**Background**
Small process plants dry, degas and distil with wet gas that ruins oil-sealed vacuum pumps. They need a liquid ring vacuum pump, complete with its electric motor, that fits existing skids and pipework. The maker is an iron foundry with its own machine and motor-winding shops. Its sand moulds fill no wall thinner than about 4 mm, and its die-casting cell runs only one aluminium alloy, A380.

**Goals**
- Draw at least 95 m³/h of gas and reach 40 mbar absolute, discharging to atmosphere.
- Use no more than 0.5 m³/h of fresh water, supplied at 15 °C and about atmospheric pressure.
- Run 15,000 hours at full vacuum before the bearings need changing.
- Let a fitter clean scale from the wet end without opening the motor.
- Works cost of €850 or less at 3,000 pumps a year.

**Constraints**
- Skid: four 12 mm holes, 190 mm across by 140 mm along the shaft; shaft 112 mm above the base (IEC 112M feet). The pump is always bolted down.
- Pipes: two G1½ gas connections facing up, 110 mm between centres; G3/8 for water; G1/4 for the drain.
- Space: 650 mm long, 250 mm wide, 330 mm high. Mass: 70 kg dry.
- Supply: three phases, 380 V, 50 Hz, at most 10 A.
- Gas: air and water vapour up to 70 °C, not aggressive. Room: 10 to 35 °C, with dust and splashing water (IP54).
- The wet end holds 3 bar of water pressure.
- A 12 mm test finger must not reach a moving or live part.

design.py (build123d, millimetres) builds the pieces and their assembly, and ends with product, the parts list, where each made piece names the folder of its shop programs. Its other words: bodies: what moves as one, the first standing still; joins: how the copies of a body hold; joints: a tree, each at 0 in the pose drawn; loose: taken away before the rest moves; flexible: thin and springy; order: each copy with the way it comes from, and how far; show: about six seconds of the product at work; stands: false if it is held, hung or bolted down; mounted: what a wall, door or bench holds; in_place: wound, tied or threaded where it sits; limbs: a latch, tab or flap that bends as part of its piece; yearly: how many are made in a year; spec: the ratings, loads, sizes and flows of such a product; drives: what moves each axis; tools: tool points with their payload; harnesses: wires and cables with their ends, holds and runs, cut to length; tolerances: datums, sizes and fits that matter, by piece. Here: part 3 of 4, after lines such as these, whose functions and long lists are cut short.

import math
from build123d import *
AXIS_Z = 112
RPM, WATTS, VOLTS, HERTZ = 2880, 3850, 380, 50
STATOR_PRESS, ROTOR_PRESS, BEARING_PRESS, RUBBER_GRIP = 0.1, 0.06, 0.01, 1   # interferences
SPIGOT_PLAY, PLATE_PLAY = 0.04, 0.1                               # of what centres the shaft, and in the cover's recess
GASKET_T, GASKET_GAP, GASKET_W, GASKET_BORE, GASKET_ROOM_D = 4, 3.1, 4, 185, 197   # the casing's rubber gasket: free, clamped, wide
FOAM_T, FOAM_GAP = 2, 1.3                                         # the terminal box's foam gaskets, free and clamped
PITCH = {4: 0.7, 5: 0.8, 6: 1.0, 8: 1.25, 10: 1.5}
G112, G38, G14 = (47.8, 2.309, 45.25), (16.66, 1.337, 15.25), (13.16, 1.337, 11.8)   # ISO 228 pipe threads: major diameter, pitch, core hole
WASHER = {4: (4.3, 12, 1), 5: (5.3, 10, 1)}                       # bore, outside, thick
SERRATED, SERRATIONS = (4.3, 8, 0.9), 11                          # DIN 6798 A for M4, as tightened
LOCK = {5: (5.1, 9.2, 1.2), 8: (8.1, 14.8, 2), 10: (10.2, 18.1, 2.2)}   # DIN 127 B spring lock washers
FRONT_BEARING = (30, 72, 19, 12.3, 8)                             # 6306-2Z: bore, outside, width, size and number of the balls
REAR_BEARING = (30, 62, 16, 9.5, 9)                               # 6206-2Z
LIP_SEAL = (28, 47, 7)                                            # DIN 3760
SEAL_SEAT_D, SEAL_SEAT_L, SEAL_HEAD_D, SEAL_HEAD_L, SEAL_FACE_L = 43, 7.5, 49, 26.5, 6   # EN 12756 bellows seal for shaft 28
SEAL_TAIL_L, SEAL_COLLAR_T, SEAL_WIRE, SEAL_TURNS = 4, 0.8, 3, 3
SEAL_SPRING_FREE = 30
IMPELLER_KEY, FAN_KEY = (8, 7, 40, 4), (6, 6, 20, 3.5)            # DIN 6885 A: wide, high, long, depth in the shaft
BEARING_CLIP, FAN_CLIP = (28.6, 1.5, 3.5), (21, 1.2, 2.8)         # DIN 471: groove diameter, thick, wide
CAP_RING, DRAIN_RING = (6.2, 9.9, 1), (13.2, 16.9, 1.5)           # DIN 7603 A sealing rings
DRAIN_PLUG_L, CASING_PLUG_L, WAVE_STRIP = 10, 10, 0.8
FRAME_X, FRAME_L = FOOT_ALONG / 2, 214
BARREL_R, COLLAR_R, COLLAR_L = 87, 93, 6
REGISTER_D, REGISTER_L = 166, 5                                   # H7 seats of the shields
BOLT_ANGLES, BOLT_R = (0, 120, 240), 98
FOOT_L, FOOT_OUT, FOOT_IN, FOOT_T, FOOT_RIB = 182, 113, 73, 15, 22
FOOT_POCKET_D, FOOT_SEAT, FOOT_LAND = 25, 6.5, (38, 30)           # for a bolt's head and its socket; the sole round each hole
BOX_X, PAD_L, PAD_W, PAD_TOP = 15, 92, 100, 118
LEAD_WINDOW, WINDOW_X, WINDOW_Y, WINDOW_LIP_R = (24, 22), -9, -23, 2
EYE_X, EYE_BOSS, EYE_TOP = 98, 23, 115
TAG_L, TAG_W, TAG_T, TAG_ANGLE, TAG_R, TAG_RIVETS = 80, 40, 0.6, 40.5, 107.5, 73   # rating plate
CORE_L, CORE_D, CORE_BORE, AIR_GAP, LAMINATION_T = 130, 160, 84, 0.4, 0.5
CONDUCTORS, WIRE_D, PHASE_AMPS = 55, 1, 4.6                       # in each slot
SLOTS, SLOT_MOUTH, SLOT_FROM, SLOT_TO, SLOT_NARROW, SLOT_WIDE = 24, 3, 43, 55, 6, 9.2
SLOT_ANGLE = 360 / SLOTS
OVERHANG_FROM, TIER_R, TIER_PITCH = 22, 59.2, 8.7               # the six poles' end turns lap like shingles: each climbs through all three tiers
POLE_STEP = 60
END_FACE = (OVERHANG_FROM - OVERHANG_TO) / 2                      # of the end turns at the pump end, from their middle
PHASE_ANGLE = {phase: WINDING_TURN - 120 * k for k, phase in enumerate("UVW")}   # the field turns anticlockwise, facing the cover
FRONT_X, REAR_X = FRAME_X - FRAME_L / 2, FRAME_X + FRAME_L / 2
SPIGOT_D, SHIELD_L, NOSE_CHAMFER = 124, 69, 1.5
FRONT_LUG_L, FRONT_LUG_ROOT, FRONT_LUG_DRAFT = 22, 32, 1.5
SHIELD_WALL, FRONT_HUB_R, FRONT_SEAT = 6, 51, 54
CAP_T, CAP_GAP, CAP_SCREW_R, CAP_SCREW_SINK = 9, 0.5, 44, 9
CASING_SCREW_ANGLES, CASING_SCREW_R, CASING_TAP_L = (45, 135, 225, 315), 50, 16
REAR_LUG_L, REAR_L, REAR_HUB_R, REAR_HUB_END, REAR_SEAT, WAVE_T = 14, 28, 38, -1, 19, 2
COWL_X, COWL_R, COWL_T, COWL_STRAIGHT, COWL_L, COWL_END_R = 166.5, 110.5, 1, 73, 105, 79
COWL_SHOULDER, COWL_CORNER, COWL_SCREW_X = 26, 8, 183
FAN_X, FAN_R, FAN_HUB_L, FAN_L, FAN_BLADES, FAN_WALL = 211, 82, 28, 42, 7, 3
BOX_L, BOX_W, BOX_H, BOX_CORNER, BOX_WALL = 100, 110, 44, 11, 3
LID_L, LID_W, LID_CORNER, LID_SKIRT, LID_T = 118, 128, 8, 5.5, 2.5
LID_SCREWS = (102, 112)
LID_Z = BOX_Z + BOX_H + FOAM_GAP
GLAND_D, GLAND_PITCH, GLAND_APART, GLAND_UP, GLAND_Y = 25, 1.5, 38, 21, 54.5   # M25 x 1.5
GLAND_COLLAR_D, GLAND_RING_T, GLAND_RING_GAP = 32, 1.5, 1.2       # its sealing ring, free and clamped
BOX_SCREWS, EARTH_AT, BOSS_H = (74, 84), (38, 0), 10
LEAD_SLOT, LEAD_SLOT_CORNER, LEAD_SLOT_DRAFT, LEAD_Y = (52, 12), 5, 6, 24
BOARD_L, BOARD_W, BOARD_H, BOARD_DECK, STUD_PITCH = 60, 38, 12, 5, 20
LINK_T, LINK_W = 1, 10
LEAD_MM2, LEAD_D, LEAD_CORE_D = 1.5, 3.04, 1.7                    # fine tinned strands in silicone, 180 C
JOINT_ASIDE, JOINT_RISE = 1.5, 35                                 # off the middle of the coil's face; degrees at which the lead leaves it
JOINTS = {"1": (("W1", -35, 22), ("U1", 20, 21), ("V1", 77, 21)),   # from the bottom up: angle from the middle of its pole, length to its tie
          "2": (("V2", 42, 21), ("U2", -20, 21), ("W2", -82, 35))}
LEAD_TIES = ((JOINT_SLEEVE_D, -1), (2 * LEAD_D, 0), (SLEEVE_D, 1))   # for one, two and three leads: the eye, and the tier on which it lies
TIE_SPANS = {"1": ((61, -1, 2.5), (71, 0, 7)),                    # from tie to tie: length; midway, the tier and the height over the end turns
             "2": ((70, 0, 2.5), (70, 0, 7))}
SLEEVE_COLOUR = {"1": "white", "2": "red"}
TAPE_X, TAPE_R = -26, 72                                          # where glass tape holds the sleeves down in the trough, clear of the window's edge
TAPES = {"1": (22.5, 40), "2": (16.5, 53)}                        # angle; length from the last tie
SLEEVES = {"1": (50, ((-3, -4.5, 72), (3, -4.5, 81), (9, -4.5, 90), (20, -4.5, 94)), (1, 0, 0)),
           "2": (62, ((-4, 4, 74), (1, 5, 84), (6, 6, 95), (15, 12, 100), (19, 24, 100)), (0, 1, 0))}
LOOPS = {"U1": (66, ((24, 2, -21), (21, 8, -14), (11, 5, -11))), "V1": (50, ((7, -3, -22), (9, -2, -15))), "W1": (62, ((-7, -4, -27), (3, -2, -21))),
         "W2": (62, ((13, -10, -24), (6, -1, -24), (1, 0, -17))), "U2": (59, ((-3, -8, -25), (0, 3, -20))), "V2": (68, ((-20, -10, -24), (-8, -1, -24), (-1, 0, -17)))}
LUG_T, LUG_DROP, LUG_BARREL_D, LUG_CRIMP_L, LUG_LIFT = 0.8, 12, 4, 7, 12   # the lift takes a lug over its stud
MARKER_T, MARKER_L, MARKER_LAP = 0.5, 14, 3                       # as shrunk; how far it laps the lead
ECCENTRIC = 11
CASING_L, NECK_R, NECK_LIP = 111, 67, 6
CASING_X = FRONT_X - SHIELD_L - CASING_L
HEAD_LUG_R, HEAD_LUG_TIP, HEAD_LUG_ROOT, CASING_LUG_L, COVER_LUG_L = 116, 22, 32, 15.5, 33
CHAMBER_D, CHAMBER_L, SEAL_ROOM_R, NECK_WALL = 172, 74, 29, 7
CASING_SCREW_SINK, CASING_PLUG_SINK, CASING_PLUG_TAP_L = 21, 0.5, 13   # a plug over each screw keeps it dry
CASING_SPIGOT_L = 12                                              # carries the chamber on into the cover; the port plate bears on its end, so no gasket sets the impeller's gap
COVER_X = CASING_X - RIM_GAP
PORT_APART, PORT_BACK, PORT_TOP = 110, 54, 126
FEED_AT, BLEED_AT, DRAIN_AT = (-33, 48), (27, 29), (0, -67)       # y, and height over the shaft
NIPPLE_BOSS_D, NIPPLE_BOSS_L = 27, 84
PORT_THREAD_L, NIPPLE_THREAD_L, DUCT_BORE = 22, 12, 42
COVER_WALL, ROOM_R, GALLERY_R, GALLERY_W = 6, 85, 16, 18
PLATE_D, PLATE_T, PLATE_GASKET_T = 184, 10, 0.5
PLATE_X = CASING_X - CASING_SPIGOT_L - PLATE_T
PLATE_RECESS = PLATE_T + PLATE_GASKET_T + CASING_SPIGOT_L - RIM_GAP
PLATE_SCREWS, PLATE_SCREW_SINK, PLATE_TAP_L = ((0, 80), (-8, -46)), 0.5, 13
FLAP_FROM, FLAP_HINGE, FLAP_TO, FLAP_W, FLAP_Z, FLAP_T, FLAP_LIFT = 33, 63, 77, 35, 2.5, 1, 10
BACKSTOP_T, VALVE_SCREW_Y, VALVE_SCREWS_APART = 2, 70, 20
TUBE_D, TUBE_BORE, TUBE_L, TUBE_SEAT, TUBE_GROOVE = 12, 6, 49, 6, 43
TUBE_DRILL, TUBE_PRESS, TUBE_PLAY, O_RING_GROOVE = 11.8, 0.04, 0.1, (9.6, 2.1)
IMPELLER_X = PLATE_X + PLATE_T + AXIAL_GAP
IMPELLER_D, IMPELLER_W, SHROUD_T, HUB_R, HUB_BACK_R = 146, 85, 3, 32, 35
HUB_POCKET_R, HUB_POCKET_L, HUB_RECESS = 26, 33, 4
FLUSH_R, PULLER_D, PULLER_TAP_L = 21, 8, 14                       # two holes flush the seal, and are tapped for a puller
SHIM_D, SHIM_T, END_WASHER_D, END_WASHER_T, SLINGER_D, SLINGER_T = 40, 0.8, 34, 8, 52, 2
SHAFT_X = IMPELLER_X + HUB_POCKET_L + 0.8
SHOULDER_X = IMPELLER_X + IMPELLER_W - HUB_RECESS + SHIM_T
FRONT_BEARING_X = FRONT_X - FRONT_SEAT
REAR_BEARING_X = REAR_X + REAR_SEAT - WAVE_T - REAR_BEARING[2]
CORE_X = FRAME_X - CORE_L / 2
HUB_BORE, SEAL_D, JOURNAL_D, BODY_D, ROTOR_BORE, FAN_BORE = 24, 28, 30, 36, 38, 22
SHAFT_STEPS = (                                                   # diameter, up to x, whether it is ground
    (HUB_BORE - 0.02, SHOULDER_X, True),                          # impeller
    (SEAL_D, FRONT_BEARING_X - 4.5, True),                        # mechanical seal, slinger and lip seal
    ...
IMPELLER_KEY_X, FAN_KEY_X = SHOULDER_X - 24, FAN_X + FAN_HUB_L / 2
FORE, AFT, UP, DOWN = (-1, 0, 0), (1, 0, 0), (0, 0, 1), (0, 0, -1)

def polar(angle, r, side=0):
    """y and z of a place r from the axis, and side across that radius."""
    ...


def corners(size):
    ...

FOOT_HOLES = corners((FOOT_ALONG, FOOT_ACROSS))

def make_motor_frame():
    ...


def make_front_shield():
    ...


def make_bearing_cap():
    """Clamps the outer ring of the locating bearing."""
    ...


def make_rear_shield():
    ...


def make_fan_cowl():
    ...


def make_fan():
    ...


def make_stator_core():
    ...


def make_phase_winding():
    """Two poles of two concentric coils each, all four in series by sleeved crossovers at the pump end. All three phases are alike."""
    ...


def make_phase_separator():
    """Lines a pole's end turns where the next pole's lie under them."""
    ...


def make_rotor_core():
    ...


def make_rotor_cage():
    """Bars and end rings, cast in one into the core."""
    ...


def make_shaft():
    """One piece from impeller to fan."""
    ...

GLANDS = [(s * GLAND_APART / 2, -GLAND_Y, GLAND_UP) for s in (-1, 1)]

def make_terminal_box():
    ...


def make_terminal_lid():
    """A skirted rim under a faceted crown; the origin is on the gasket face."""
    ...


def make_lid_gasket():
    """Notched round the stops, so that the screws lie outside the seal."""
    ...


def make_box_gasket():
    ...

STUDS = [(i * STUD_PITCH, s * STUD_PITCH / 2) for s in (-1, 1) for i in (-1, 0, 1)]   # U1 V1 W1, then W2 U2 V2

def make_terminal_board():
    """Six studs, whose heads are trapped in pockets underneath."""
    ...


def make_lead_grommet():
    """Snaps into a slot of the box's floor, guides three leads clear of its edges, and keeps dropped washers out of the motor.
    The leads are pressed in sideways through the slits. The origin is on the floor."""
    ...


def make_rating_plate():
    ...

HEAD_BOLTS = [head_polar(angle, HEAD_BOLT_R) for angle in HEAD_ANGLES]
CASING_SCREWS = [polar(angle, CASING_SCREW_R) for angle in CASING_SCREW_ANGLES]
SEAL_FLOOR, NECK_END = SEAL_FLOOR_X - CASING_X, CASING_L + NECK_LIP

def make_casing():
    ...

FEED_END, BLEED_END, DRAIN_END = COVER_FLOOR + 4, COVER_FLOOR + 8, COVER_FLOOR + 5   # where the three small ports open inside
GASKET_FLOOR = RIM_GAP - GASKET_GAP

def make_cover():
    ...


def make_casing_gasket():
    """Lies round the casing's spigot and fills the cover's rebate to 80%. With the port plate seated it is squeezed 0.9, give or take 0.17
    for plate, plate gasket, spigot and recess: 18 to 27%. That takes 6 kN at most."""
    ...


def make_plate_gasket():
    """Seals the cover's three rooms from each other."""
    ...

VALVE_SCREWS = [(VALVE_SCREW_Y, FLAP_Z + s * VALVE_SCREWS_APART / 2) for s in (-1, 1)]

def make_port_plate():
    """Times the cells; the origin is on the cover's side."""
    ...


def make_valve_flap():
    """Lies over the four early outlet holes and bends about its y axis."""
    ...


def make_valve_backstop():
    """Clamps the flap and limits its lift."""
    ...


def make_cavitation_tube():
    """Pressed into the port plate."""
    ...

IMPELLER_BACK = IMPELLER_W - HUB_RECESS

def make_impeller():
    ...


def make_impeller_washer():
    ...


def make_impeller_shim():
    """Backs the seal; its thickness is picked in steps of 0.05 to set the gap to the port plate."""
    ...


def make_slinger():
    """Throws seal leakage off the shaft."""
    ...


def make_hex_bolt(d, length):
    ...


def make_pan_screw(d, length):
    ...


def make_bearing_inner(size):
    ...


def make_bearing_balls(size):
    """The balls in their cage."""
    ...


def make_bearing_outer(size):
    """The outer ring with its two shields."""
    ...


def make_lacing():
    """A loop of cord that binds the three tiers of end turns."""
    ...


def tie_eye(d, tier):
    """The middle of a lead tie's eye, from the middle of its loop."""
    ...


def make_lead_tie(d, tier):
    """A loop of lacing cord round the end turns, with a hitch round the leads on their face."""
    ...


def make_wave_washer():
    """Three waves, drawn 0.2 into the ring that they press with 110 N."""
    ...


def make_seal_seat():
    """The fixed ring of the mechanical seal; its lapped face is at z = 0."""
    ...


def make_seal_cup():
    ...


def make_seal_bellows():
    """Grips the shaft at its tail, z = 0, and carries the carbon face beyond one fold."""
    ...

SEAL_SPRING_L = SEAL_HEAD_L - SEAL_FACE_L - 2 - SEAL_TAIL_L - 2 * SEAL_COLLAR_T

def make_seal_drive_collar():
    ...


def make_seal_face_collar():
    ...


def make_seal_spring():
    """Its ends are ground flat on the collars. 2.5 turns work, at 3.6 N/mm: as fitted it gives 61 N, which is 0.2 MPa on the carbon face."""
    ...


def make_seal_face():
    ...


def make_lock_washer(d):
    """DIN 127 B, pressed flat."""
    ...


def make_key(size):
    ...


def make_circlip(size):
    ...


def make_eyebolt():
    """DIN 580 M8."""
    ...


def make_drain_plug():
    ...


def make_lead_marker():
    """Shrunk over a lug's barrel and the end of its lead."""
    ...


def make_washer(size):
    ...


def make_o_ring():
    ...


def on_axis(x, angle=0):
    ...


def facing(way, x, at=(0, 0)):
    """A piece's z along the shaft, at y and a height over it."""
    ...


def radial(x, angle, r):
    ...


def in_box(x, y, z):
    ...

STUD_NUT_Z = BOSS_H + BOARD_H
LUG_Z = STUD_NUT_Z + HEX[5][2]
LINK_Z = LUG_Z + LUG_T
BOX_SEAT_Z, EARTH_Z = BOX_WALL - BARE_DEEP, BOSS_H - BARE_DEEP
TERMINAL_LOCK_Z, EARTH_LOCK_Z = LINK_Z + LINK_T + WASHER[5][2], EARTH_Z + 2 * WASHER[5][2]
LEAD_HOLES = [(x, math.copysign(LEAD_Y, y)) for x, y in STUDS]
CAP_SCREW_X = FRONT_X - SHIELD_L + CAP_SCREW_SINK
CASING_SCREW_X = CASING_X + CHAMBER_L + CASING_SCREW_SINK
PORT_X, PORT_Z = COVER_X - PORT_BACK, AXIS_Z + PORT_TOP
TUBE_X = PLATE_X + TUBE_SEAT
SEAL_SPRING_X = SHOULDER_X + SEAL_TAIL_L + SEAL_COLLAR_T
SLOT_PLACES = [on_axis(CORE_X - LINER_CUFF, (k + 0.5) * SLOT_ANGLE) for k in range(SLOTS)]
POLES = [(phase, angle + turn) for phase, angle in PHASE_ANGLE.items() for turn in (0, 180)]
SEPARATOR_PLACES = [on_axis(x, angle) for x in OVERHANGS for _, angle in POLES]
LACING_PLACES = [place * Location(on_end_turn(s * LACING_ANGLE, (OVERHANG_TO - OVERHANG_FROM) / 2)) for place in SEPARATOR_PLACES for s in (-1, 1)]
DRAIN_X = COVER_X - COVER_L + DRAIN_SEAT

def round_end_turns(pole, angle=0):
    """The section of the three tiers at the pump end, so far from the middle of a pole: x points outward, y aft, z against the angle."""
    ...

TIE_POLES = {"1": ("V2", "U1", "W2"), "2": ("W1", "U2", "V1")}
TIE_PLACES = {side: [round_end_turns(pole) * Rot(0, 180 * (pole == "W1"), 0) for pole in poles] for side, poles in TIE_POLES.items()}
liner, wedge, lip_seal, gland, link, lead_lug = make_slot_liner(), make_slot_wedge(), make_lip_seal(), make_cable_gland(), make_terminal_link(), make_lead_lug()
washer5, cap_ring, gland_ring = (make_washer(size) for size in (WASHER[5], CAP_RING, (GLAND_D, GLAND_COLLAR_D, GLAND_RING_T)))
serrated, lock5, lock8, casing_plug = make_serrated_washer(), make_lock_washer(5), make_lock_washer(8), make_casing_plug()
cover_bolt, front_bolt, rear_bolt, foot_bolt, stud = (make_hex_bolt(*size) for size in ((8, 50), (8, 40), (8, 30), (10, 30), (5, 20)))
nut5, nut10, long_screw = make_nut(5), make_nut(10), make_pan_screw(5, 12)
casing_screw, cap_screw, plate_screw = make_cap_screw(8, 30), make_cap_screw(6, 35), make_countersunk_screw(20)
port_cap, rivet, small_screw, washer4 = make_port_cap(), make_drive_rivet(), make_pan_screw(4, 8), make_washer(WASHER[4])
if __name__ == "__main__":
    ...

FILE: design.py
    lid_screw, lacing, winding, separator = make_pan_screw(4, 10), make_lacing(), make_phase_winding(), make_phase_separator()
    grommet, marker = make_lead_grommet(), make_lead_marker()
    single_tie, double_tie, sleeve_tie = (make_lead_tie(*size) for size in LEAD_TIES)
    assembly = Compound(children=[
        on_axis(FRAME_X) * make_motor_frame(),  # Motor frame-1
        *[Location((FRAME_X + x, y, FOOT_SEAT), (180, 0, 0)) * foot_bolt for x, y in FOOT_HOLES],  # Foot bolt
        *[Pos(FRAME_X + x, y, FOOT_T) * nut10 for x, y in FOOT_HOLES],  # Foot nut
        Pos(EYE_X, 0, AXIS_Z + EYE_TOP) * make_eyebolt(),  # Eyebolt-1
        radial(FRAME_X, TAG_ANGLE, TAG_R) * make_rating_plate(),  # Rating plate-1
        *[radial(FRAME_X + s * TAG_RIVETS / 2, TAG_ANGLE, TAG_R + TAG_T) * rivet for s in (-1, 1)],  # Drive rivet
        on_axis(CORE_X, SLOT_ANGLE / 2) * make_stator_core(),  # Stator core-1
        *[place * liner for place in SLOT_PLACES],  # Slot liner
        on_axis(CORE_X, PHASE_ANGLE["U"]) * winding,  # Phase U winding-1
        on_axis(CORE_X, PHASE_ANGLE["V"]) * winding,  # Phase V winding-1
        on_axis(CORE_X, PHASE_ANGLE["W"]) * winding,  # Phase W winding-1
        *[place * separator for place in SEPARATOR_PLACES],  # Phase separator
        *[place * wedge for place in SLOT_PLACES],  # Slot wedge
        *[place * lacing for place in LACING_PLACES],  # Lacing cord
        *[places[0] * single_tie for places in TIE_PLACES.values()],  # Single lead tie
        *[places[1] * double_tie for places in TIE_PLACES.values()],  # Double lead tie
        *[places[2] * sleeve_tie for places in TIE_PLACES.values()],  # Triple lead tie
        on_axis(SHAFT_X) * make_shaft(),  # Shaft-1
        on_axis(CORE_X) * make_rotor_core(),  # Rotor core-1
        on_axis(CORE_X) * make_rotor_cage(),  # Rotor cage-1
        facing(AFT, FRONT_BEARING_X) * make_bearing_inner(FRONT_BEARING),  # Front bearing inner-1
        facing(AFT, FRONT_BEARING_X) * make_bearing_balls(FRONT_BEARING),  # Front bearing balls-1
        facing(AFT, FRONT_BEARING_X) * make_bearing_outer(FRONT_BEARING),  # Front bearing outer-1
        facing(FORE, FRONT_BEARING_X) * make_circlip(BEARING_CLIP),  # Bearing circlip-1
        on_axis(FRONT_BEARING_X + FRONT_BEARING[2]) * make_bearing_cap(),  # Bearing cap-1
        on_axis(FRONT_X) * make_front_shield(),  # Front shield-1
        *[facing(FORE, CAP_SCREW_X, polar(a, CAP_SCREW_R)) * cap_ring for a in BOLT_ANGLES],  # Bearing cap sealing washer
        *[facing(FORE, CAP_SCREW_X - CAP_RING[2], polar(a, CAP_SCREW_R)) * cap_screw for a in BOLT_ANGLES],  # Bearing cap screw
        *[facing(FORE, FRONT_X - FRONT_LUG_L, polar(a, BOLT_R)) * lock8 for a in BOLT_ANGLES],  # Front shield washer
        *[facing(FORE, FRONT_X - FRONT_LUG_L - LOCK[8][2], polar(a, BOLT_R)) * front_bolt for a in BOLT_ANGLES],  # Front shield bolt
        facing(AFT, FRONT_X - SHIELD_L) * lip_seal,  # Lip seal-1
        facing(AFT, REAR_BEARING_X) * make_bearing_inner(REAR_BEARING),  # Rear bearing inner-1
        facing(AFT, REAR_BEARING_X) * make_bearing_balls(REAR_BEARING),  # Rear bearing balls-1
        facing(AFT, REAR_BEARING_X) * make_bearing_outer(REAR_BEARING),  # Rear bearing outer-1
        facing(FORE, REAR_X + REAR_SEAT) * make_wave_washer(),  # Wave washer-1
        on_axis(REAR_X) * make_rear_shield(),  # Rear shield-1
        *[facing(AFT, REAR_X + REAR_LUG_L, polar(a, BOLT_R)) * lock8 for a in BOLT_ANGLES],  # Rear shield washer
        *[facing(AFT, REAR_X + REAR_LUG_L + LOCK[8][2], polar(a, BOLT_R)) * rear_bolt for a in BOLT_ANGLES],  # Rear shield bolt
        facing(FORE, REAR_X + REAR_L) * lip_seal,  # Lip seal-2
        radial(FAN_KEY_X, 0, FAN_BORE / 2 - FAN_KEY[3]) * make_key(FAN_KEY),  # Fan key-1
        on_axis(FAN_X) * make_fan(),  # Fan-1
        on_axis(FAN_X + FAN_HUB_L, 90) * Rot(0, 90, 0) * make_circlip(FAN_CLIP),  # Fan circlip-1
        on_axis(COWL_X) * make_fan_cowl(),  # Fan cowl-1
        *[radial(COWL_SCREW_X, a, COWL_R) * washer4 for a in BOLT_ANGLES],  # Cowl washer
        *[radial(COWL_SCREW_X, a, COWL_R + WASHER[4][2]) * small_screw for a in BOLT_ANGLES],  # Cowl screw
        in_box(0, 0, -FOAM_GAP) * make_box_gasket(),  # Box gasket-1
        in_box(0, 0, 0) * make_terminal_box(),  # Terminal box-1
        *[in_box(*at, BOX_SEAT_Z) * lock5 for at in corners(BOX_SCREWS)],  # Box lock washer
        *[in_box(*at, BOX_SEAT_Z + LOCK[5][2]) * long_screw for at in corners(BOX_SCREWS)],  # Box screw
        *[in_box(0, s * LEAD_Y, BOX_WALL) * Rot(0, 0, 180 * (s < 0)) * grommet for s in (-1, 1)],  # Lead grommet
        in_box(0, 0, BOSS_H) * make_terminal_board(),  # Terminal board-1
        *[in_box(s * STUD_PITCH / 2, 0, BOSS_H + 4) * long_screw for s in (-1, 1)],  # Board screw
        *[in_box(*at, STUD_NUT_Z - BOARD_DECK) * Rot(180, 0, 0) * stud for at in STUDS],  # Terminal stud
        *[in_box(*at, STUD_NUT_Z) * nut5 for at in STUDS],  # Stud nut
        *[in_box(*at, LUG_Z) * Rot(0, 0, 180 * (at[1] < 0)) * lead_lug for at in STUDS],  # Lead lug
        *[in_box(*at, LUG_Z - LUG_DROP) * marker for at in LEAD_HOLES],  # Lead marker
        *[in_box(k * STUD_PITCH, 0, LINK_Z) * link for k in (-1, 0, 1)],  # Terminal link
        *[in_box(*at, LINK_Z + LINK_T) * washer5 for at in STUDS],  # Terminal washer
        *[in_box(*at, TERMINAL_LOCK_Z) * lock5 for at in STUDS],  # Terminal lock washer
        *[in_box(*at, TERMINAL_LOCK_Z + LOCK[5][2]) * nut5 for at in STUDS],  # Terminal nut
        *[in_box(*EARTH_AT, EARTH_Z + k * WASHER[5][2]) * washer5 for k in range(2)],  # Earth washer
        in_box(*EARTH_AT, EARTH_LOCK_Z) * lock5,  # Earth lock washer-1
        in_box(*EARTH_AT, EARTH_LOCK_Z + LOCK[5][2]) * long_screw,  # Earth screw-1
        *[in_box(*at) * Rot(90, 0, 0) * gland_ring for at in GLANDS],  # Gland sealing ring
        *[in_box(x, y - GLAND_RING_GAP, z) * Rot(90, 0, 30) * gland for x, y, z in GLANDS],  # Cable gland
        in_box(0, 0, BOX_H) * make_lid_gasket(),  # Lid gasket-1
        Pos(BOX_X, 0, LID_Z) * make_terminal_lid(),  # Terminal lid-1
        *[Pos(BOX_X + x, y, LID_Z + LID_T) * serrated for x, y in corners(LID_SCREWS)],  # Lid lock washer
        *[Pos(BOX_X + x, y, LID_Z + LID_T + SERRATED[2]) * lid_screw for x, y in corners(LID_SCREWS)],  # Lid screw
        facing(FORE, FRONT_X - SHIELD_L - 1) * make_slinger(),  # Slinger-1
        on_axis(CASING_X) * make_casing(),  # Casing-1
        *[facing(FORE, CASING_SCREW_X, at) * casing_screw for at in CASING_SCREWS],  # Casing screw
        *[facing(FORE, CASING_X + CHAMBER_L + CASING_PLUG_SINK, at) * casing_plug for at in CASING_SCREWS],  # Casing plug
        facing(AFT, SHOULDER_X + SEAL_HEAD_L) * make_seal_seat(),  # Seal seat-1
        facing(AFT, SHOULDER_X + SEAL_HEAD_L) * make_seal_cup(),  # Seal cup-1
        facing(AFT, SHOULDER_X) * make_seal_bellows(),  # Seal bellows-1
        facing(AFT, SEAL_SPRING_X - SEAL_COLLAR_T) * make_seal_drive_collar(),  # Seal drive collar-1
        facing(AFT, SEAL_SPRING_X) * make_seal_spring(),  # Seal spring-1
        facing(FORE, SEAL_SPRING_X + SEAL_SPRING_L + SEAL_COLLAR_T) * make_seal_face_collar(),  # Seal face collar-1
        facing(AFT, SHOULDER_X + SEAL_HEAD_L - SEAL_FACE_L) * make_seal_face(),  # Seal face-1
        facing(FORE, SHOULDER_X) * make_impeller_shim(),  # Impeller shim-1
        radial(IMPELLER_KEY_X, 0, HUB_BORE / 2 - IMPELLER_KEY[3]) * make_key(IMPELLER_KEY),  # Impeller key-1
        on_axis(IMPELLER_X) * make_impeller(),  # Impeller-1
        facing(FORE, IMPELLER_X + HUB_POCKET_L) * make_impeller_washer(),  # Impeller washer-1
        facing(FORE, IMPELLER_X + HUB_POCKET_L - END_WASHER_T) * make_lock_washer(10),  # Impeller lock washer-1
        facing(FORE, IMPELLER_X + HUB_POCKET_L - END_WASHER_T - LOCK[10][2]) * make_hex_bolt(10, 25),  # Impeller bolt-1
        on_axis(PLATE_X) * make_port_plate(),  # Port plate-1
        facing(FORE, PLATE_X, (FLAP_HINGE, FLAP_Z)) * make_valve_flap(),  # Valve flap-1
        facing(FORE, PLATE_X - FLAP_T, (FLAP_HINGE, FLAP_Z)) * make_valve_backstop(),  # Valve backstop-1
        *[facing(FORE, PLATE_X - FLAP_T - BACKSTOP_T, at) * long_screw for at in VALVE_SCREWS],  # Valve screw
        facing(FORE, TUBE_X, BLEED_AT) * make_cavitation_tube(),  # Cavitation tube-1
        facing(FORE, TUBE_X - TUBE_GROOVE, BLEED_AT) * make_o_ring(),  # Tube O-ring-1
        facing(AFT, PLATE_X - PLATE_GASKET_T) * make_plate_gasket(),  # Plate gasket-1
        *[facing(AFT, PLATE_X + PLATE_T - PLATE_SCREW_SINK, at) * plate_screw for at in PLATE_SCREWS],  # Plate screw
        facing(FORE, CASING_X, (0, ECCENTRIC)) * make_casing_gasket(),  # Casing gasket-1

        on_axis(COVER_X) * make_cover(),  # Cover-1
        *[facing(FORE, COVER_X - COVER_LUG_L, at) * lock8 for at in HEAD_BOLTS],  # Cover washer
        *[facing(FORE, COVER_X - COVER_LUG_L - LOCK[8][2], at) * cover_bolt for at in HEAD_BOLTS],  # Cover bolt
        facing(FORE, DRAIN_X, DRAIN_AT) * make_washer(DRAIN_RING),  # Drain sealing washer-1
        facing(FORE, DRAIN_X - DRAIN_RING[2], DRAIN_AT) * make_drain_plug(),  # Drain plug-1
        *[Pos(PORT_X, s * PORT_APART / 2, PORT_Z) * port_cap for s in (-1, 1)],  # Port cap
    ])


# ---- The product
PAINT, GENERAL = "#00c8be paint", "ISO 2768-mK"
SEAT_UNIT = "mechanical seal seat EN 12756, 28 x 43, silicon carbide in an FKM cup"
HEAD_UNIT = f"mechanical seal head 28 x {SEAL_HEAD_L}, carbon face, FKM bellows, stainless spring {SEAL_SPRING_FREE} free and {SEAL_SPRING_L:.1f} fitted, 60 N"
BEARING_UNITS = {"Front": "deep groove ball bearing 6306-2Z C3, 30 x 72 x 19", "Rear": "deep groove ball bearing 6206-2Z C3, 30 x 62 x 16"}
BEARING_PARTS = ("inner", "balls", "outer")
LOCK_WASHER = {d: {"bought": f"spring lock washer DIN 127 B{d}, zinc plated", "material": "spring steel"} for d in (5, 8)}


def made(name, material, finish=None, **more):
    return {name: {"folder": name.lower().replace(" ", "_"), "material": material, **({"finish": finish} if finish else {}), **more}}


def copies(name, count):
    return [f"{name}-{k + 1}" for k in range(count)]


def put(names, way, travel):
    return {"put": [names] if isinstance(names, str) else names, "from": way, "travel": travel}


def thread(size, start, end, male=False):
    return {"male": male, "d": size[0], "pitch": size[1], "from": start, "to": end}


def under(x, r, centre=0):
    return [x, 0, centre - r]


def fit(x, d, size, ra=1.6, centre=0, **more):
    """A round seat on the shaft's axis, or about a centre above it."""
    return {"at": under(x, d / 2, centre), "size": size, "ra": ra, **more}


def face_at(x, r, place, centre=0):
    """A face square to the shaft."""
    return {"at": under(x, r, centre), "place": place}


def limits(datums, *features):
    return {"general": GENERAL, **({"datums": datums} if datums else {}), "features": features}


TERMINALS = ("U1", "V1", "W1", "W2", "U2", "V2")                  # stud by stud, to IEC 60034-8
TIE_NAMES = ("Single lead tie", "Double lead tie", "Triple lead tie")
PHASE_COLOUR = {"U": "brown", "V": "black", "W": "grey"}


def lead_harness(name, side):
    """Three leads climb one side of the end turns from tie to tie, pass trough and window in one sleeve,
    part in the terminal pad, and slide through a grommet to their row of studs.."""
    (tape_angle, tape_l), (sleeve_l, way, heading), sleeve = TAPES[side], SLEEVES[side], f"{SLEEVE_COLOUR[side]} sleeve"
    *way, fork = [(WINDOW_X + x, WINDOW_Y + y, AXIS_Z + z) for x, y, z in way]
    eyes = [place * tie_eye(*size) for place, size in zip(TIE_PLACES[side], LEAD_TIES)]
    holds = {f"tie {k + 1}": {"by": f"{TIE_NAMES[k]}-{side}", "at": eye.position, "along": eye.z_axis.direction} for k, eye in enumerate(eyes)}
    holds["trough"] = {"by": "tape", "on": WINDING["V"], "at": radial(TAPE_X, tape_angle, TAPE_R).position, "along": AFT}
    holds["fork"] = {"at": fork, "along": heading}
    ends, wires, runs = {}, [], [{"via": ["tie 3", tape_l, "trough", sleeve_l, *way, "fork"], "cover": sleeve}]
    for k, (length, tier, high) in enumerate(TIE_SPANS[side]):
        midway = round_end_turns(TIE_POLES[side][k + (side == "1")], POLE_STEP / 2) * Pos(tier * TIER_PITCH, END_FACE - high)
        runs.append([f"tie {k + 1}", length, midway.position, f"tie {k + 2}"])
    for k, (terminal, angle, joint_l) in enumerate(JOINTS[side]):
        phase, n, coil_end, (loop_l, loop) = terminal[0], TERMINALS.index(terminal), f"coil {terminal}", LOOPS[terminal]
        joint = (round_end_turns(terminal, angle) * Pos(math.copysign(JOINT_ASIDE, angle), END_FACE)).position
        onward = Vector(0, *tuple(eyes[k].position - joint)[1:]).normalized()
        hole = in_box(*LEAD_HOLES[n], 0).position
        ends[coil_end] = {"on": WINDING[phase], "by": "weld", "at": joint, "out": (onward + Vector(FORE) * math.tan(math.radians(JOINT_RISE))).normalized()}
        ends[terminal] = {"on": f"Terminal stud-{n + 1}", "drawn": f"Lead lug-{n + 1}", "by": "ring M5", "at": hole + (0, 0, LUG_Z - LUG_DROP - MARKER_LAP),
                          "out": DOWN, "after": f"@lug {terminal}", "fitted_in_place": True}
        runs += [{"via": [coil_end, joint_l, f"tie {k + 1}"], "cover": sleeve},
                 ["fork", loop_l, *[hole + point for point in loop], hole, terminal]]
        wires.append([terminal, f"{coil_end}.1", f"{terminal}.1", f"{LEAD_MM2} mm2 silicone 600 V {PHASE_COLOUR[phase]}", PHASE_AMPS])
    return {"name": name, "after": LACINGS[-1], "ends": ends, "holds": holds, "runs": runs, "wires": wires}


INLET, OUTLET = ([PORT_X, s * PORT_APART / 2, PORT_Z] for s in (-1, 1))
FEED, BLEED = ([COVER_X - NIPPLE_BOSS_L, y, AXIS_Z + z] for y, z in (FEED_AT, BLEED_AT))
SEAL_HEAD = ["Seal bellows-1", "Seal drive collar-1", "Seal spring-1", "Seal face collar-1", "Seal face-1"]
WINDING = {phase: f"Phase {phase} winding-1" for phase in "UVW"}
SEPARATORS, LACINGS = copies("Phase separator", len(SEPARATOR_PLACES)), copies("Lacing cord", len(LACING_PLACES))
TIES = [copy for name in TIE_NAMES for copy in copies(name, 2)]
SLOT_PHASES = 2 * "VWWWWUUUUVVV"                                  # slot by slot, from +y over the top
TORQUE = round(WATTS / (RPM * math.pi / 30), 1)

product = {
    "name": "Liquid ring vacuum pump",
    "yearly": 3000,
    "pieces": {
        **made("Motor frame", "cast iron", PAINT),
        **made("Front shield", "cast iron", PAINT),
        **made("Rear shield", "cast iron", PAINT),
        **made("Bearing cap", "cast iron", "dark grey paint"),
        **made("Fan cowl", "steel DC01", PAINT),
        **made("Fan", "PP-GF30", "black plastic"),
        **made("Stator core", "electrical steel M400-50A", "grey paint"),
        **made("Slot liner", "polyester film", "white plastic", flexible=True),
        **made("Slot wedge", "G10 laminate"),
        **{f"Phase {phase} winding": {"folder": "phase_winding", "material": "copper winding", "finish": "copper"} for phase in "UVW"},
        **made("Phase separator", "aramid paper", "#efe6cf plastic", flexible=True),
        **made("Rotor core", "electrical steel M400-50A", "blackened steel"),
        **made("Rotor cage", "aluminium A380"),
        **made("Shaft", "stainless steel 420"),
        **made("Terminal box", "aluminium A380", PAINT),
        **made("Terminal lid", "aluminium A380", PAINT),
        **made("Box gasket", "foam", "black rubber"),             # both are closed-cell EPDM
        **made("Lid gasket", "foam", "black rubber"),
        **made("Terminal board", "bakelite", "black plastic"),
        **made("Terminal link", "brass C260"),
        **made("Lead grommet", "rubber EPDM", "black rubber"),
        **made("Rating plate", "aluminium 5052-H32", "#2b2b2b paint"),
        **made("Casing", "cast iron", PAINT, threads=[thread(G38, [CHAMBER_L, *at], [CHAMBER_L + CASING_PLUG_TAP_L, *at]) for at in CASING_SCREWS]),
        **made("Cover", "cast iron", PAINT, threads=[
            *[thread(G112, [-PORT_BACK, s * PORT_APART / 2, PORT_TOP], [-PORT_BACK, s * PORT_APART / 2, PORT_TOP - PORT_THREAD_L]) for s in (-1, 1)],
            *[thread(G38, [-NIPPLE_BOSS_L, *at], [NIPPLE_THREAD_L - NIPPLE_BOSS_L, *at]) for at in (FEED_AT, BLEED_AT)],
            thread(G14, [DRAIN_X - COVER_X, *DRAIN_AT], [DRAIN_END, *DRAIN_AT])]),
        **made("Port plate", "cast iron", "nickel"),
        **made("Impeller", "stainless steel 304"),
        **made("Impeller washer", "stainless steel 304"),
        **made("Impeller shim", "stainless steel 304"),
        **made("Valve flap", "PTFE", "white plastic", flexible=True),
        **made("Valve backstop", "stainless steel 304"),
        **made("Cavitation tube", "stainless steel 304"),
        **made("Casing gasket", "rubber EPDM", "black rubber"),
        **made("Plate gasket", "vulcanised fibre", "black plastic"),
        **made("Slinger", "rubber NBR", "black rubber"),
        **made("Port cap", "LDPE", "white plastic"),
        "Seal seat": {"bought": SEAT_UNIT, "material": "silicon carbide", "finish": "dark grey plastic", "grams": 10},
        "Seal cup": {"bought": SEAT_UNIT, "material": "rubber FKM", "finish": "black rubber", "grams": 4},
        "Seal bellows": {"bought": HEAD_UNIT, "material": "rubber FKM", "finish": "black rubber", "grams": 15},
        "Seal drive collar": {"bought": HEAD_UNIT, "material": "stainless steel 316", "grams": 10},
        "Seal spring": {"bought": HEAD_UNIT, "material": "stainless steel 316", "grams": 15},
        "Seal face collar": {"bought": HEAD_UNIT, "material": "stainless steel 316", "grams": 7},
        "Seal face": {"bought": HEAD_UNIT, "material": "graphite", "finish": "black plastic", "grams": 4},
        # Each bearing is one bought unit, greased for life
        **{f"{end} bearing {part}": {"bought": unit, "material": "bearing steel 100Cr6"} for end, unit in BEARING_UNITS.items() for part in BEARING_PARTS},
        **{name: {"bought": "braided polyester lacing cord 0.8 mm, class F", "material": "fabric", "finish": "white plastic"} for name in ("Lacing cord", *TIE_NAMES)},
        "Lip seal": {"bought": "radial shaft seal DIN 3760 28 x 47 x 7 NBR", "material": "rubber NBR", "finish": "black rubber", "grams": 12},
        "Wave washer": {"bought": "wave spring washer 53 x 61 x 0.8 for bearing 6206, 3.5 free height", "material": "spring steel", "flexible": True, "grams": 4.5},
        "Bearing circlip": {"bought": "circlip DIN 471 30 x 1.5", "material": "spring steel", "finish": "blackened steel", "flexible": True},
        "Fan circlip": {"bought": "circlip DIN 471 22 x 1.2", "material": "spring steel", "finish": "blackened steel", "flexible": True},
        "Impeller key": {"bought": "parallel key DIN 6885 A 8 x 7 x 40, stainless", "material": "stainless steel 316"},
        "Fan key": {"bought": "parallel key DIN 6885 A 6 x 6 x 20", "material": "steel C45"},
        "Tube O-ring": {"bought": "ORING 9x1.5", "material": "rubber FKM"},
        "Cable gland": {"bought": "cable gland M25 x 1.5 IP68 with membrane", "material": "PA6", "finish": PAINT, "grams": 20,
                        "threads": [thread((GLAND_D, GLAND_PITCH), [0, 0, 0], [0, 0, -8], True)]},
        "Eyebolt": {"bought": "lifting eyebolt DIN 580 M8", "material": "mild steel S235", "finish": PAINT, "threads": [thread((8, PITCH[8]), [0, 0, 0], [0, 0, -13], True)]},
        "Drain plug": {"bought": "hexagon screw plug G1/4, stainless", "material": "stainless steel 304", "finish": PAINT,
                       "threads": [thread(G14, [0, 0, 0], [0, 0, -DRAIN_PLUG_L], True)]},
        "Drain sealing washer": {"bought": "sealing washer DIN 7603 A 13 x 17 x 1.5, copper", "material": "copper"},
        "Casing plug": {"bought": "taper pipe plug DIN 906 R3/8, stainless, coated with thread sealant", "material": "stainless steel 304",
                        "threads": [thread(G38, [0, 0, 0], [0, 0, -CASING_PLUG_L], True)]},
        "Gland sealing ring": {"bought": "flat sealing ring for M25 cable gland, 25 x 32 x 1.5, EPDM", "material": "rubber EPDM", "finish": "black rubber"},
        "Bearing cap sealing washer": {"bought": "sealing washer DIN 7603 A 6 x 10 x 1, copper", "material": "copper"},
        "Drive rivet": {"bought": "round head grooved pin ISO 8746 2 x 5", "material": "stainless steel 304"},
        "Lead lug": {"bought": "angled ring cable lug M5, 1.5 mm2, tinned copper", "material": "copper"},
        "Lead marker": {"bought": "heat-shrink marker sleeve 4.8/2.4 x 14, flame-retardant polyolefin, 600 V, 135 C", "material": "TPE", "finish": "white plastic"},
        "Foot bolt": {"bought": "ISO4017 M10x30", "finish": "blackened steel"},   # stowed in the feet, as delivered
        "Foot nut": {"bought": "ISO4032 M10", "finish": "blackened steel"},
        "Cover bolt": {"bought": "ISO4017 M8x50", "finish": PAINT},
        "Cover washer": {**LOCK_WASHER[8], "finish": PAINT},
        "Front shield bolt": {"bought": "ISO4017 M8x40", "finish": PAINT},
        "Front shield washer": {**LOCK_WASHER[8], "finish": PAINT},
        "Rear shield bolt": {"bought": "ISO4017 M8x30"},
        "Rear shield washer": LOCK_WASHER[8],
        "Impeller lock washer": {"bought": "spring lock washer DIN 127 B10, stainless", "material": "stainless spring steel 301"},
        "Impeller bolt": {"bought": "ISO4017 M10x25", "material": "stainless steel 304"},   # 20 N m
        # The next six kinds of screw are set in medium thread lock
        "Bearing cap screw": {"bought": "ISO4762 M6x35", "material": "stainless steel 304"},
        "Casing screw": {"bought": "ISO4762 M8x30", "material": "stainless steel 304"},
        "Plate screw": {"bought": "ISO10642 M6x20", "material": "stainless steel 304"},
        "Valve screw": {"bought": "ISO7045 M5x12", "material": "stainless steel 304"},
        "Board screw": {"bought": "ISO7045 M5x12"},
        "Cowl screw": {"bought": "ISO7045 M4x8", "finish": PAINT},
        "Cowl washer": {"bought": "large washer ISO 7093 4.3 x 12 x 1", "material": "mild steel S235", "finish": PAINT},
        "Box screw": {"bought": "ISO7045 M5x12"},
        "Box lock washer": LOCK_WASHER[5],
        "Lid screw": {"bought": "ISO7045 M4x10", "finish": PAINT},
        "Lid lock washer": {"bought": "serrated lock washer DIN 6798 A 4.3, zinc plated", "material": "spring steel", "finish": PAINT},
        "Earth screw": {"bought": "ISO7045 M5x12"},
        "Earth lock washer": LOCK_WASHER[5],
        "Earth washer": {"bought": "ISO7089 M5"},
        "Terminal stud": {"bought": "ISO4017 M5x20", "material": "brass C260", "finish": "brass"},
        "Stud nut": {"bought": "ISO4032 M5", "material": "brass C260", "finish": "brass"},
        "Terminal nut": {"bought": "ISO4032 M5", "material": "brass C260", "finish": "brass"},
        "Terminal lock washer": LOCK_WASHER[5],
        "Terminal washer": {"bought": "ISO7089 M5", "material": "brass C260", "finish": "brass"},
    },
    "bodies": {
        "frame": ["Motor frame-1"],
        "rotor": ["Shaft-1", "Rotor core-1", "Rotor cage-1", "Front bearing inner-1", "Front bearing balls-1", "Rear bearing inner-1", "Rear bearing balls-1",
                  "Bearing circlip-1", "Fan key-1", "Fan-1", "Fan circlip-1", "Slinger-1", *SEAL_HEAD,
                  "Impeller shim-1", "Impeller key-1", "Impeller-1", "Impeller washer-1", "Impeller lock washer-1", "Impeller bolt-1"],
        "inlet cap": ["Port cap-1"],
        "outlet cap": ["Port cap-2"],
    },
    "joins": [
        ["Stator core-1", "Motor frame-1", "press"],
        # The glue is the varnish in which the wound stator is dipped and baked as a whole
        *[[liner, other, "glue"] for liner, phase in zip(copies("Slot liner", SLOTS), SLOT_PHASES) for other in ("Stator core-1", WINDING[phase])],
        *[[wedge, WINDING[phase], "glue"] for wedge, phase in zip(copies("Slot wedge", SLOTS), SLOT_PHASES)],
        *[[sheet, WINDING[phase], "glue"] for sheet, (phase, _) in zip(SEPARATORS, 2 * POLES)],
        *[[cord, WINDING["U"], "tie"] for cord in LACINGS + TIES],
        *[[grommet, "Terminal box-1", "snap"] for grommet in copies("Lead grommet", 2)],
        *[[*pair, "press"] for pair in zip(copies("Lead marker", 6), copies("Lead lug", 6))],   # shrunk on hot
        ["Rotor cage-1", "Rotor core-1", "overmould"],
        # The core is shrunk on hot, and slinger and bellows are stretched on
        *[[name, "Shaft-1", "press"] for name in ("Rotor core-1", "Front bearing inner-1", "Rear bearing inner-1", "Slinger-1", "Seal bellows-1")],
        ["Lip seal-1", "Front shield-1", "press"],
        ["Lip seal-2", "Rear shield-1", "press"],
        ["Seal cup-1", "Casing-1", "press"],
        ["Cavitation tube-1", "Port plate-1", "press"],
        *[[rivet, "Motor frame-1", "press"] for rivet in copies("Drive rivet", 2)],
    ],
    "joints": [
        {"name": "shaft", "type": "hinge", "on": "frame", "moves": "rotor", "at": [FRAME_X, 0, AXIS_Z], "axis": FORE},
        {"name": "inlet cap", "type": "slide", "on": "frame", "moves": "inlet cap", "at": INLET, "axis": UP, "range": [0, 60], "loose": True},
        {"name": "outlet cap", "type": "slide", "on": "frame", "moves": "outlet cap", "at": OUTLET, "axis": UP, "range": [0, 60], "loose": True},
    ],
    "limbs": [{"name": "valve", "of": "Valve flap-1", "box": [[FLAP_FROM - FLAP_HINGE - 1, -FLAP_W, -1], [0, FLAP_W, FLAP_T + 1]],
               "at": [PLATE_X - FLAP_T, FLAP_HINGE, AXIS_Z + FLAP_Z], "axis": DOWN, "range": [0, FLAP_LIFT]}],
    "drives": [{"joint": "shaft", "by": ["Stator core-1", "Rotor core-1"], "rated": TORQUE, "peak": round(2.3 * TORQUE), "speed": RPM * 6, "brake": False}],
    "tools": [{"on": "Impeller-1", "at": [IMPELLER_X + IMPELLER_W / 2, 0, AXIS_Z], "payload_kg": 1.2}],
    "stands": False,                                              # the head overhangs the feet, so it is bolted down
    "mounted": ["Motor frame-1"],
    # Supply: 380 V, three phases, 50 Hz, 7.9 A, from the user's contactor and thermal breaker. The pump is delivered with both glands shut;
    # the installer brings a cable of 4 x 1.5 or 2.5 mm2 through one, with M5 ring lugs to studs U1, V1, W1 and between the earth screw's two washers.
    # The motor is the only load. Six leads bring its three phases (380 V, 4.6 A each) to the studs; links U1-W2, V1-U2 and W1-V2 close the delta.
    # Each lead is brazed to its coil's end under a sleeve; the joint lies on the end turn
    # The earth passes from its spot-faced boss through the box to four spot-faced screw seats, by those screws into the frame's bare threads,
    # and on through the bare spigots and bolts. Serrated washers bite through the lid's paint.
    "harnesses": [lead_harness("Phase starts", "1"), lead_harness("Phase finishes", "2")],
    "order": [
        {"put": ["Motor frame-1"]},
        {"group": "stator", "steps": [
            {"put": ["Stator core-1"]},
            put(copies("Slot liner", SLOTS), AFT, 140),
            *[{"put": [WINDING[phase]], "in_place": "wound"} for phase in "UVW"],
            put(SEPARATORS[:len(POLES)], FORE, 35),
            put(SEPARATORS[len(POLES):], AFT, 35),
            put(copies("Slot wedge", SLOTS), AFT, 185),
            {"put": LACINGS, "in_place": "tied"},
            {"put": TIES, "in_place": "tied"}]},
        # The leads are brazed and tied before the varnish. Their tails lie in the bore while the stator is pressed in,
        # and are fed up through the window before the rotor goes in.
        put("@stator", AFT, 225),
        # The cage is cast into the unground stack. Once that is shrunk on, its air gap is ground between the shaft's centres and the rotor is balanced on its journals.
        {"group": "cage rotor", "steps": [{"put": ["Rotor core-1"]}, put("Rotor cage-1", FORE, 160)]},   # it runs in molten, from the gated end
        {"group": "rotor", "steps": [
            {"put": ["Shaft-1"]},
            put("@cage rotor", AFT, 270),
            put("Bearing cap-1", FORE, 140),
            put([f"Front bearing {part}-1" for part in BEARING_PARTS], FORE, 130),
            put("Bearing circlip-1", FORE, 115),
            put([f"Rear bearing {part}-1" for part in BEARING_PARTS], AFT, 70),
            put("Front shield-1", FORE, 170),
            put(copies("Bearing cap sealing washer", 3), FORE, 20),
            put(copies("Bearing cap screw", 3), FORE, 50)]},
        put("@rotor", FORE, 290),
        put(copies("Front shield washer", 3), FORE, 20),
        put(copies("Front shield bolt", 3), FORE, 45),
        {"group": "rear shield", "steps": [{"put": ["Rear shield-1"]}, put("Wave washer-1", FORE, 30), put("Lip seal-2", AFT, 10)]},
        put("@rear shield", AFT, 80),
        put(copies("Rear shield washer", 3), AFT, 20),
        put(copies("Rear shield bolt", 3), AFT, 35),
        put("Lip seal-1", FORE, 105),
        put("Fan key-1", UP, 10),
        put("Fan-1", AFT, 40),
        put("Fan circlip-1", AFT, 20),
        put("Fan cowl-1", AFT, 95),
        *[put(f"Cowl {part}-{k + 1}", (0, *polar(a, 1)), 12) for k, a in enumerate(BOLT_ANGLES) for part in ("washer", "screw")],
        put("Eyebolt-1", UP, 20),
        # Gasket and box go over the leads, whose lugs pass the bare slots; the slit grommets are then put round them.
        put("Box gasket-1", UP, 10),
        put("Terminal box-1", UP, 50),
        put(copies("Box lock washer", 4), UP, 50),
        put(copies("Box screw", 4), UP, 60),
        put(copies("Lead grommet", 2), UP, 10),
        {"group": "board", "steps": [{"put": ["Terminal board-1"]}, put(copies("Terminal stud", 6), DOWN, 30), put(copies("Stud nut", 6), UP, 20)]},
        put("@board", UP, 45),
        put(copies("Board screw", 2), UP, 45),
        *[step for name, lug, marker in zip(TERMINALS, copies("Lead lug", 6), copies("Lead marker", 6))
          for step in ({"group": f"lug {name}", "steps": [{"put": [lug]}, put(marker, DOWN, MARKER_L)]}, put(f"@lug {name}", UP, LUG_LIFT))],
        *[put(copies(name, count), UP, 45) for name, count in (("Terminal link", 3), ("Terminal washer", 6), ("Terminal lock washer", 6), ("Terminal nut", 6))],
        *[put(name, UP, 45) for name in (*copies("Earth washer", 2), "Earth lock washer-1", "Earth screw-1")],
        put(copies("Gland sealing ring", 2), (0, -1, 0), 20),
        put(copies("Cable gland", 2), (0, -1, 0), 20),
        put("Lid gasket-1", UP, 10),
        put("Terminal lid-1", UP, 15),
        put(copies("Lid lock washer", 4), UP, 20),
        put(copies("Lid screw", 4), UP, 20),
        put("Slinger-1", FORE, 100),
        {"group": "casing", "steps": [{"put": ["Casing-1"]}, put(["Seal seat-1", "Seal cup-1"], FORE, 125)]},
        put("@casing", FORE, 105),
        put(copies("Casing screw", 4), FORE, 140),
        put(copies("Casing plug", 4), FORE, 100),
        put(SEAL_HEAD, FORE, 115),
        put("Impeller shim-1", FORE, 90),
        {"put": ["Impeller key-1"], "path": [[0, 0, 10], [-85, 0, 0]]},
        put("Impeller-1", FORE, 95),
        put("Impeller washer-1", FORE, 40),
        put("Impeller lock washer-1", FORE, 40),
        put("Impeller bolt-1", FORE, 60),
        {"group": "port plate", "steps": [
            {"put": ["Port plate-1"]},
            put("Valve flap-1", FORE, 10),
            put("Valve backstop-1", FORE, 10),
            put(copies("Valve screw", 2), FORE, 20),
            put("Cavitation tube-1", FORE, 15),
            put("Tube O-ring-1", FORE, 10)]},
        {"group": "cover", "steps": [
            {"put": ["Cover-1"]},
            put("Plate gasket-1", AFT, 30),
            put("@port plate", AFT, 65),
            put(copies("Plate screw", 2), AFT, 25)]},
        put("Casing gasket-1", FORE, 20),
        put("@cover", FORE, 20),
        put(copies("Cover washer", 5), FORE, 30),
        put(copies("Cover bolt", 5), FORE, 55),
        put("Drain sealing washer-1", FORE, 10),
        put("Drain plug-1", FORE, 15),
        put("Rating plate-1", (0, *polar(TAG_ANGLE, 1)), 8),
        put(copies("Drive rivet", 2), (0, *polar(TAG_ANGLE, 1)), 8),
        put(copies("Foot bolt", 4), DOWN, 40),
        {"put": ["Foot nut-1", "Foot nut-3"], "path": [[0, 0, 23], [0, -40, 0]]},
        {"put": ["Foot nut-2", "Foot nut-4"], "path": [[0, 0, 23], [0, 40, 0]]},
        put(copies("Port cap", 2), UP, 20),
    ],
    "show": [
        {"move": {"inlet cap": 60, "outlet cap": 60}, "seconds": 1},
        {"move": {"shaft": 360, "valve": FLAP_LIFT}, "seconds": 1.2, "steady": True},
        {"move": {"shaft": 1440}, "seconds": 2, "steady": True},
        {"move": {"shaft": 2160, "valve": 0}, "seconds": 1.4, "steady": True},
        {"move": {"inlet cap": 0, "outlet cap": 0}, "seconds": 0.8},
    ],
    "tolerances": {
        # The stator is 0.05 to 0.11 tight, the rotor 0.03 to 0.07; the spigots that centre the shaft have 0.03 to 0.09 of play
        "Motor frame": limits(None, fit(0, CORE_D, "H7"), *[fit(s * (FRAME_L / 2 - 3), REGISTER_D, "H7") for s in (-1, 1)]),
        # The stator is gauged from its ground seat; the die holds the slots
        "Stator core": limits([under(CORE_L / 2, (CORE_D + STATOR_PRESS) / 2)], fit(CORE_L / 2, CORE_D + STATOR_PRESS, "js6")),
        "Rotor core": limits(None, fit(CORE_L / 2, ROTOR_BORE, "H7"), fit(CORE_L / 2, CORE_BORE - 2 * AIR_GAP, "h7", position=0.03)),
        "Front shield": limits([under(0, COLLAR_R - 4), under(2, (REGISTER_D - SPIGOT_PLAY) / 2)], fit(2, REGISTER_D - SPIGOT_PLAY, "js6"),
                               fit(5 - FRONT_SEAT, FRONT_BEARING[1], "H7", position=0.03), fit(3 - SHIELD_L, SPIGOT_D - SPIGOT_PLAY, "js6", position=0.05),
                               fit(3 - SHIELD_L, LIP_SEAL[1], "H8", position=0.1), face_at(-SHIELD_L, CASING_SCREW_R, 0.03)),
        "Rear shield": limits([under(0, COLLAR_R - 4), under(-2, (REGISTER_D - SPIGOT_PLAY) / 2)], fit(-2, REGISTER_D - SPIGOT_PLAY, "js6"),
                              fit(REAR_SEAT - 5, REAR_BEARING[1], "H7", position=0.03), fit(REAR_L - 3, LIP_SEAL[1], "H8", position=0.1)),
        "Shaft": limits(None, *[fit(x + 5 - SHAFT_X, JOURNAL_D + BEARING_PRESS, "js5", 0.8) for x in (FRONT_BEARING_X, REAR_BEARING_X)],
                        fit(IMPELLER_KEY_X - SHAFT_X, SHAFT_STEPS[0][0], "js6", 0.8), fit(SEAL_SPRING_X - SHAFT_X, SEAL_D, "h6", 0.4),
                        fit(FRAME_X - SHAFT_X, ROTOR_BORE + ROTOR_PRESS, "js6", 0.8), fit(REAR_X + REAR_L - 3 - SHAFT_X, SEAL_D, "h8", 0.4),
                        fit(FAN_KEY_X - SHAFT_X, SHAFT_STEPS[-1][0], "js8")),
        "Fan": limits(None, fit(FAN_HUB_L / 2, FAN_BORE, "H9")),
        "Casing": limits([[CASING_L, *polar(CASING_SCREW_ANGLES[0], CASING_SCREW_R + 8)], [CASING_L + 2, 0, SPIGOT_D / 2]],
                         {**fit(CASING_L + 2, SPIGOT_D, "H7"), "at": [CASING_L + 2, 0, SPIGOT_D / 2]}, fit(SEAL_FLOOR - 2, SEAL_SEAT_D, "H8", position=0.06),
                         fit(CHAMBER_L / 2, CHAMBER_D, "H9", 3.2, ECCENTRIC, position=0.3), fit(-CASING_SPIGOT_L / 2, PLATE_D - PLATE_PLAY, "js7", centre=ECCENTRIC),
                         face_at(-CASING_SPIGOT_L, (PLATE_D + CHAMBER_D) / 4, 0.025, ECCENTRIC), face_at(0, GASKET_BORE / 2 + 2, 0.025, ECCENTRIC),
                         face_at(CHAMBER_L, IMPELLER_D / 2, 0.1, ECCENTRIC)),
        "Cover": limits([under(-PLATE_RECESS, (PLATE_D / 2 + ROOM_R) / 2, ECCENTRIC), under(-PLATE_RECESS / 2, PLATE_D / 2, ECCENTRIC)],
                        fit(-PLATE_RECESS / 2, PLATE_D, "H7", centre=ECCENTRIC), face_at(GASKET_FLOOR, GASKET_BORE / 2 + 2, 0.05, ECCENTRIC)),
        "Port plate": limits([under(0, ROOM_R + 3, ECCENTRIC), under(PLATE_T / 2, (PLATE_D - PLATE_PLAY) / 2, ECCENTRIC)],
                             fit(PLATE_T / 2, PLATE_D - PLATE_PLAY, "js7", centre=ECCENTRIC), face_at(PLATE_T, ROOM_R + 3, 0.02, ECCENTRIC)),
        "Cavitation tube": limits(None, {"at": [(TUBE_D + TUBE_PRESS) / 2, 0, TUBE_SEAT / 2], "size": "js7", "ra": 1.6}),
        "Impeller": limits([under(IMPELLER_BACK, FLUSH_R), under(IMPELLER_BACK - 5, HUB_BORE / 2)], fit(IMPELLER_BACK - 5, HUB_BORE, "H7"),
                           face_at(0, (HUB_R + HUB_POCKET_R) / 2, 0.025), face_at(IMPELLER_W, HUB_BACK_R, 0.1)),
    },
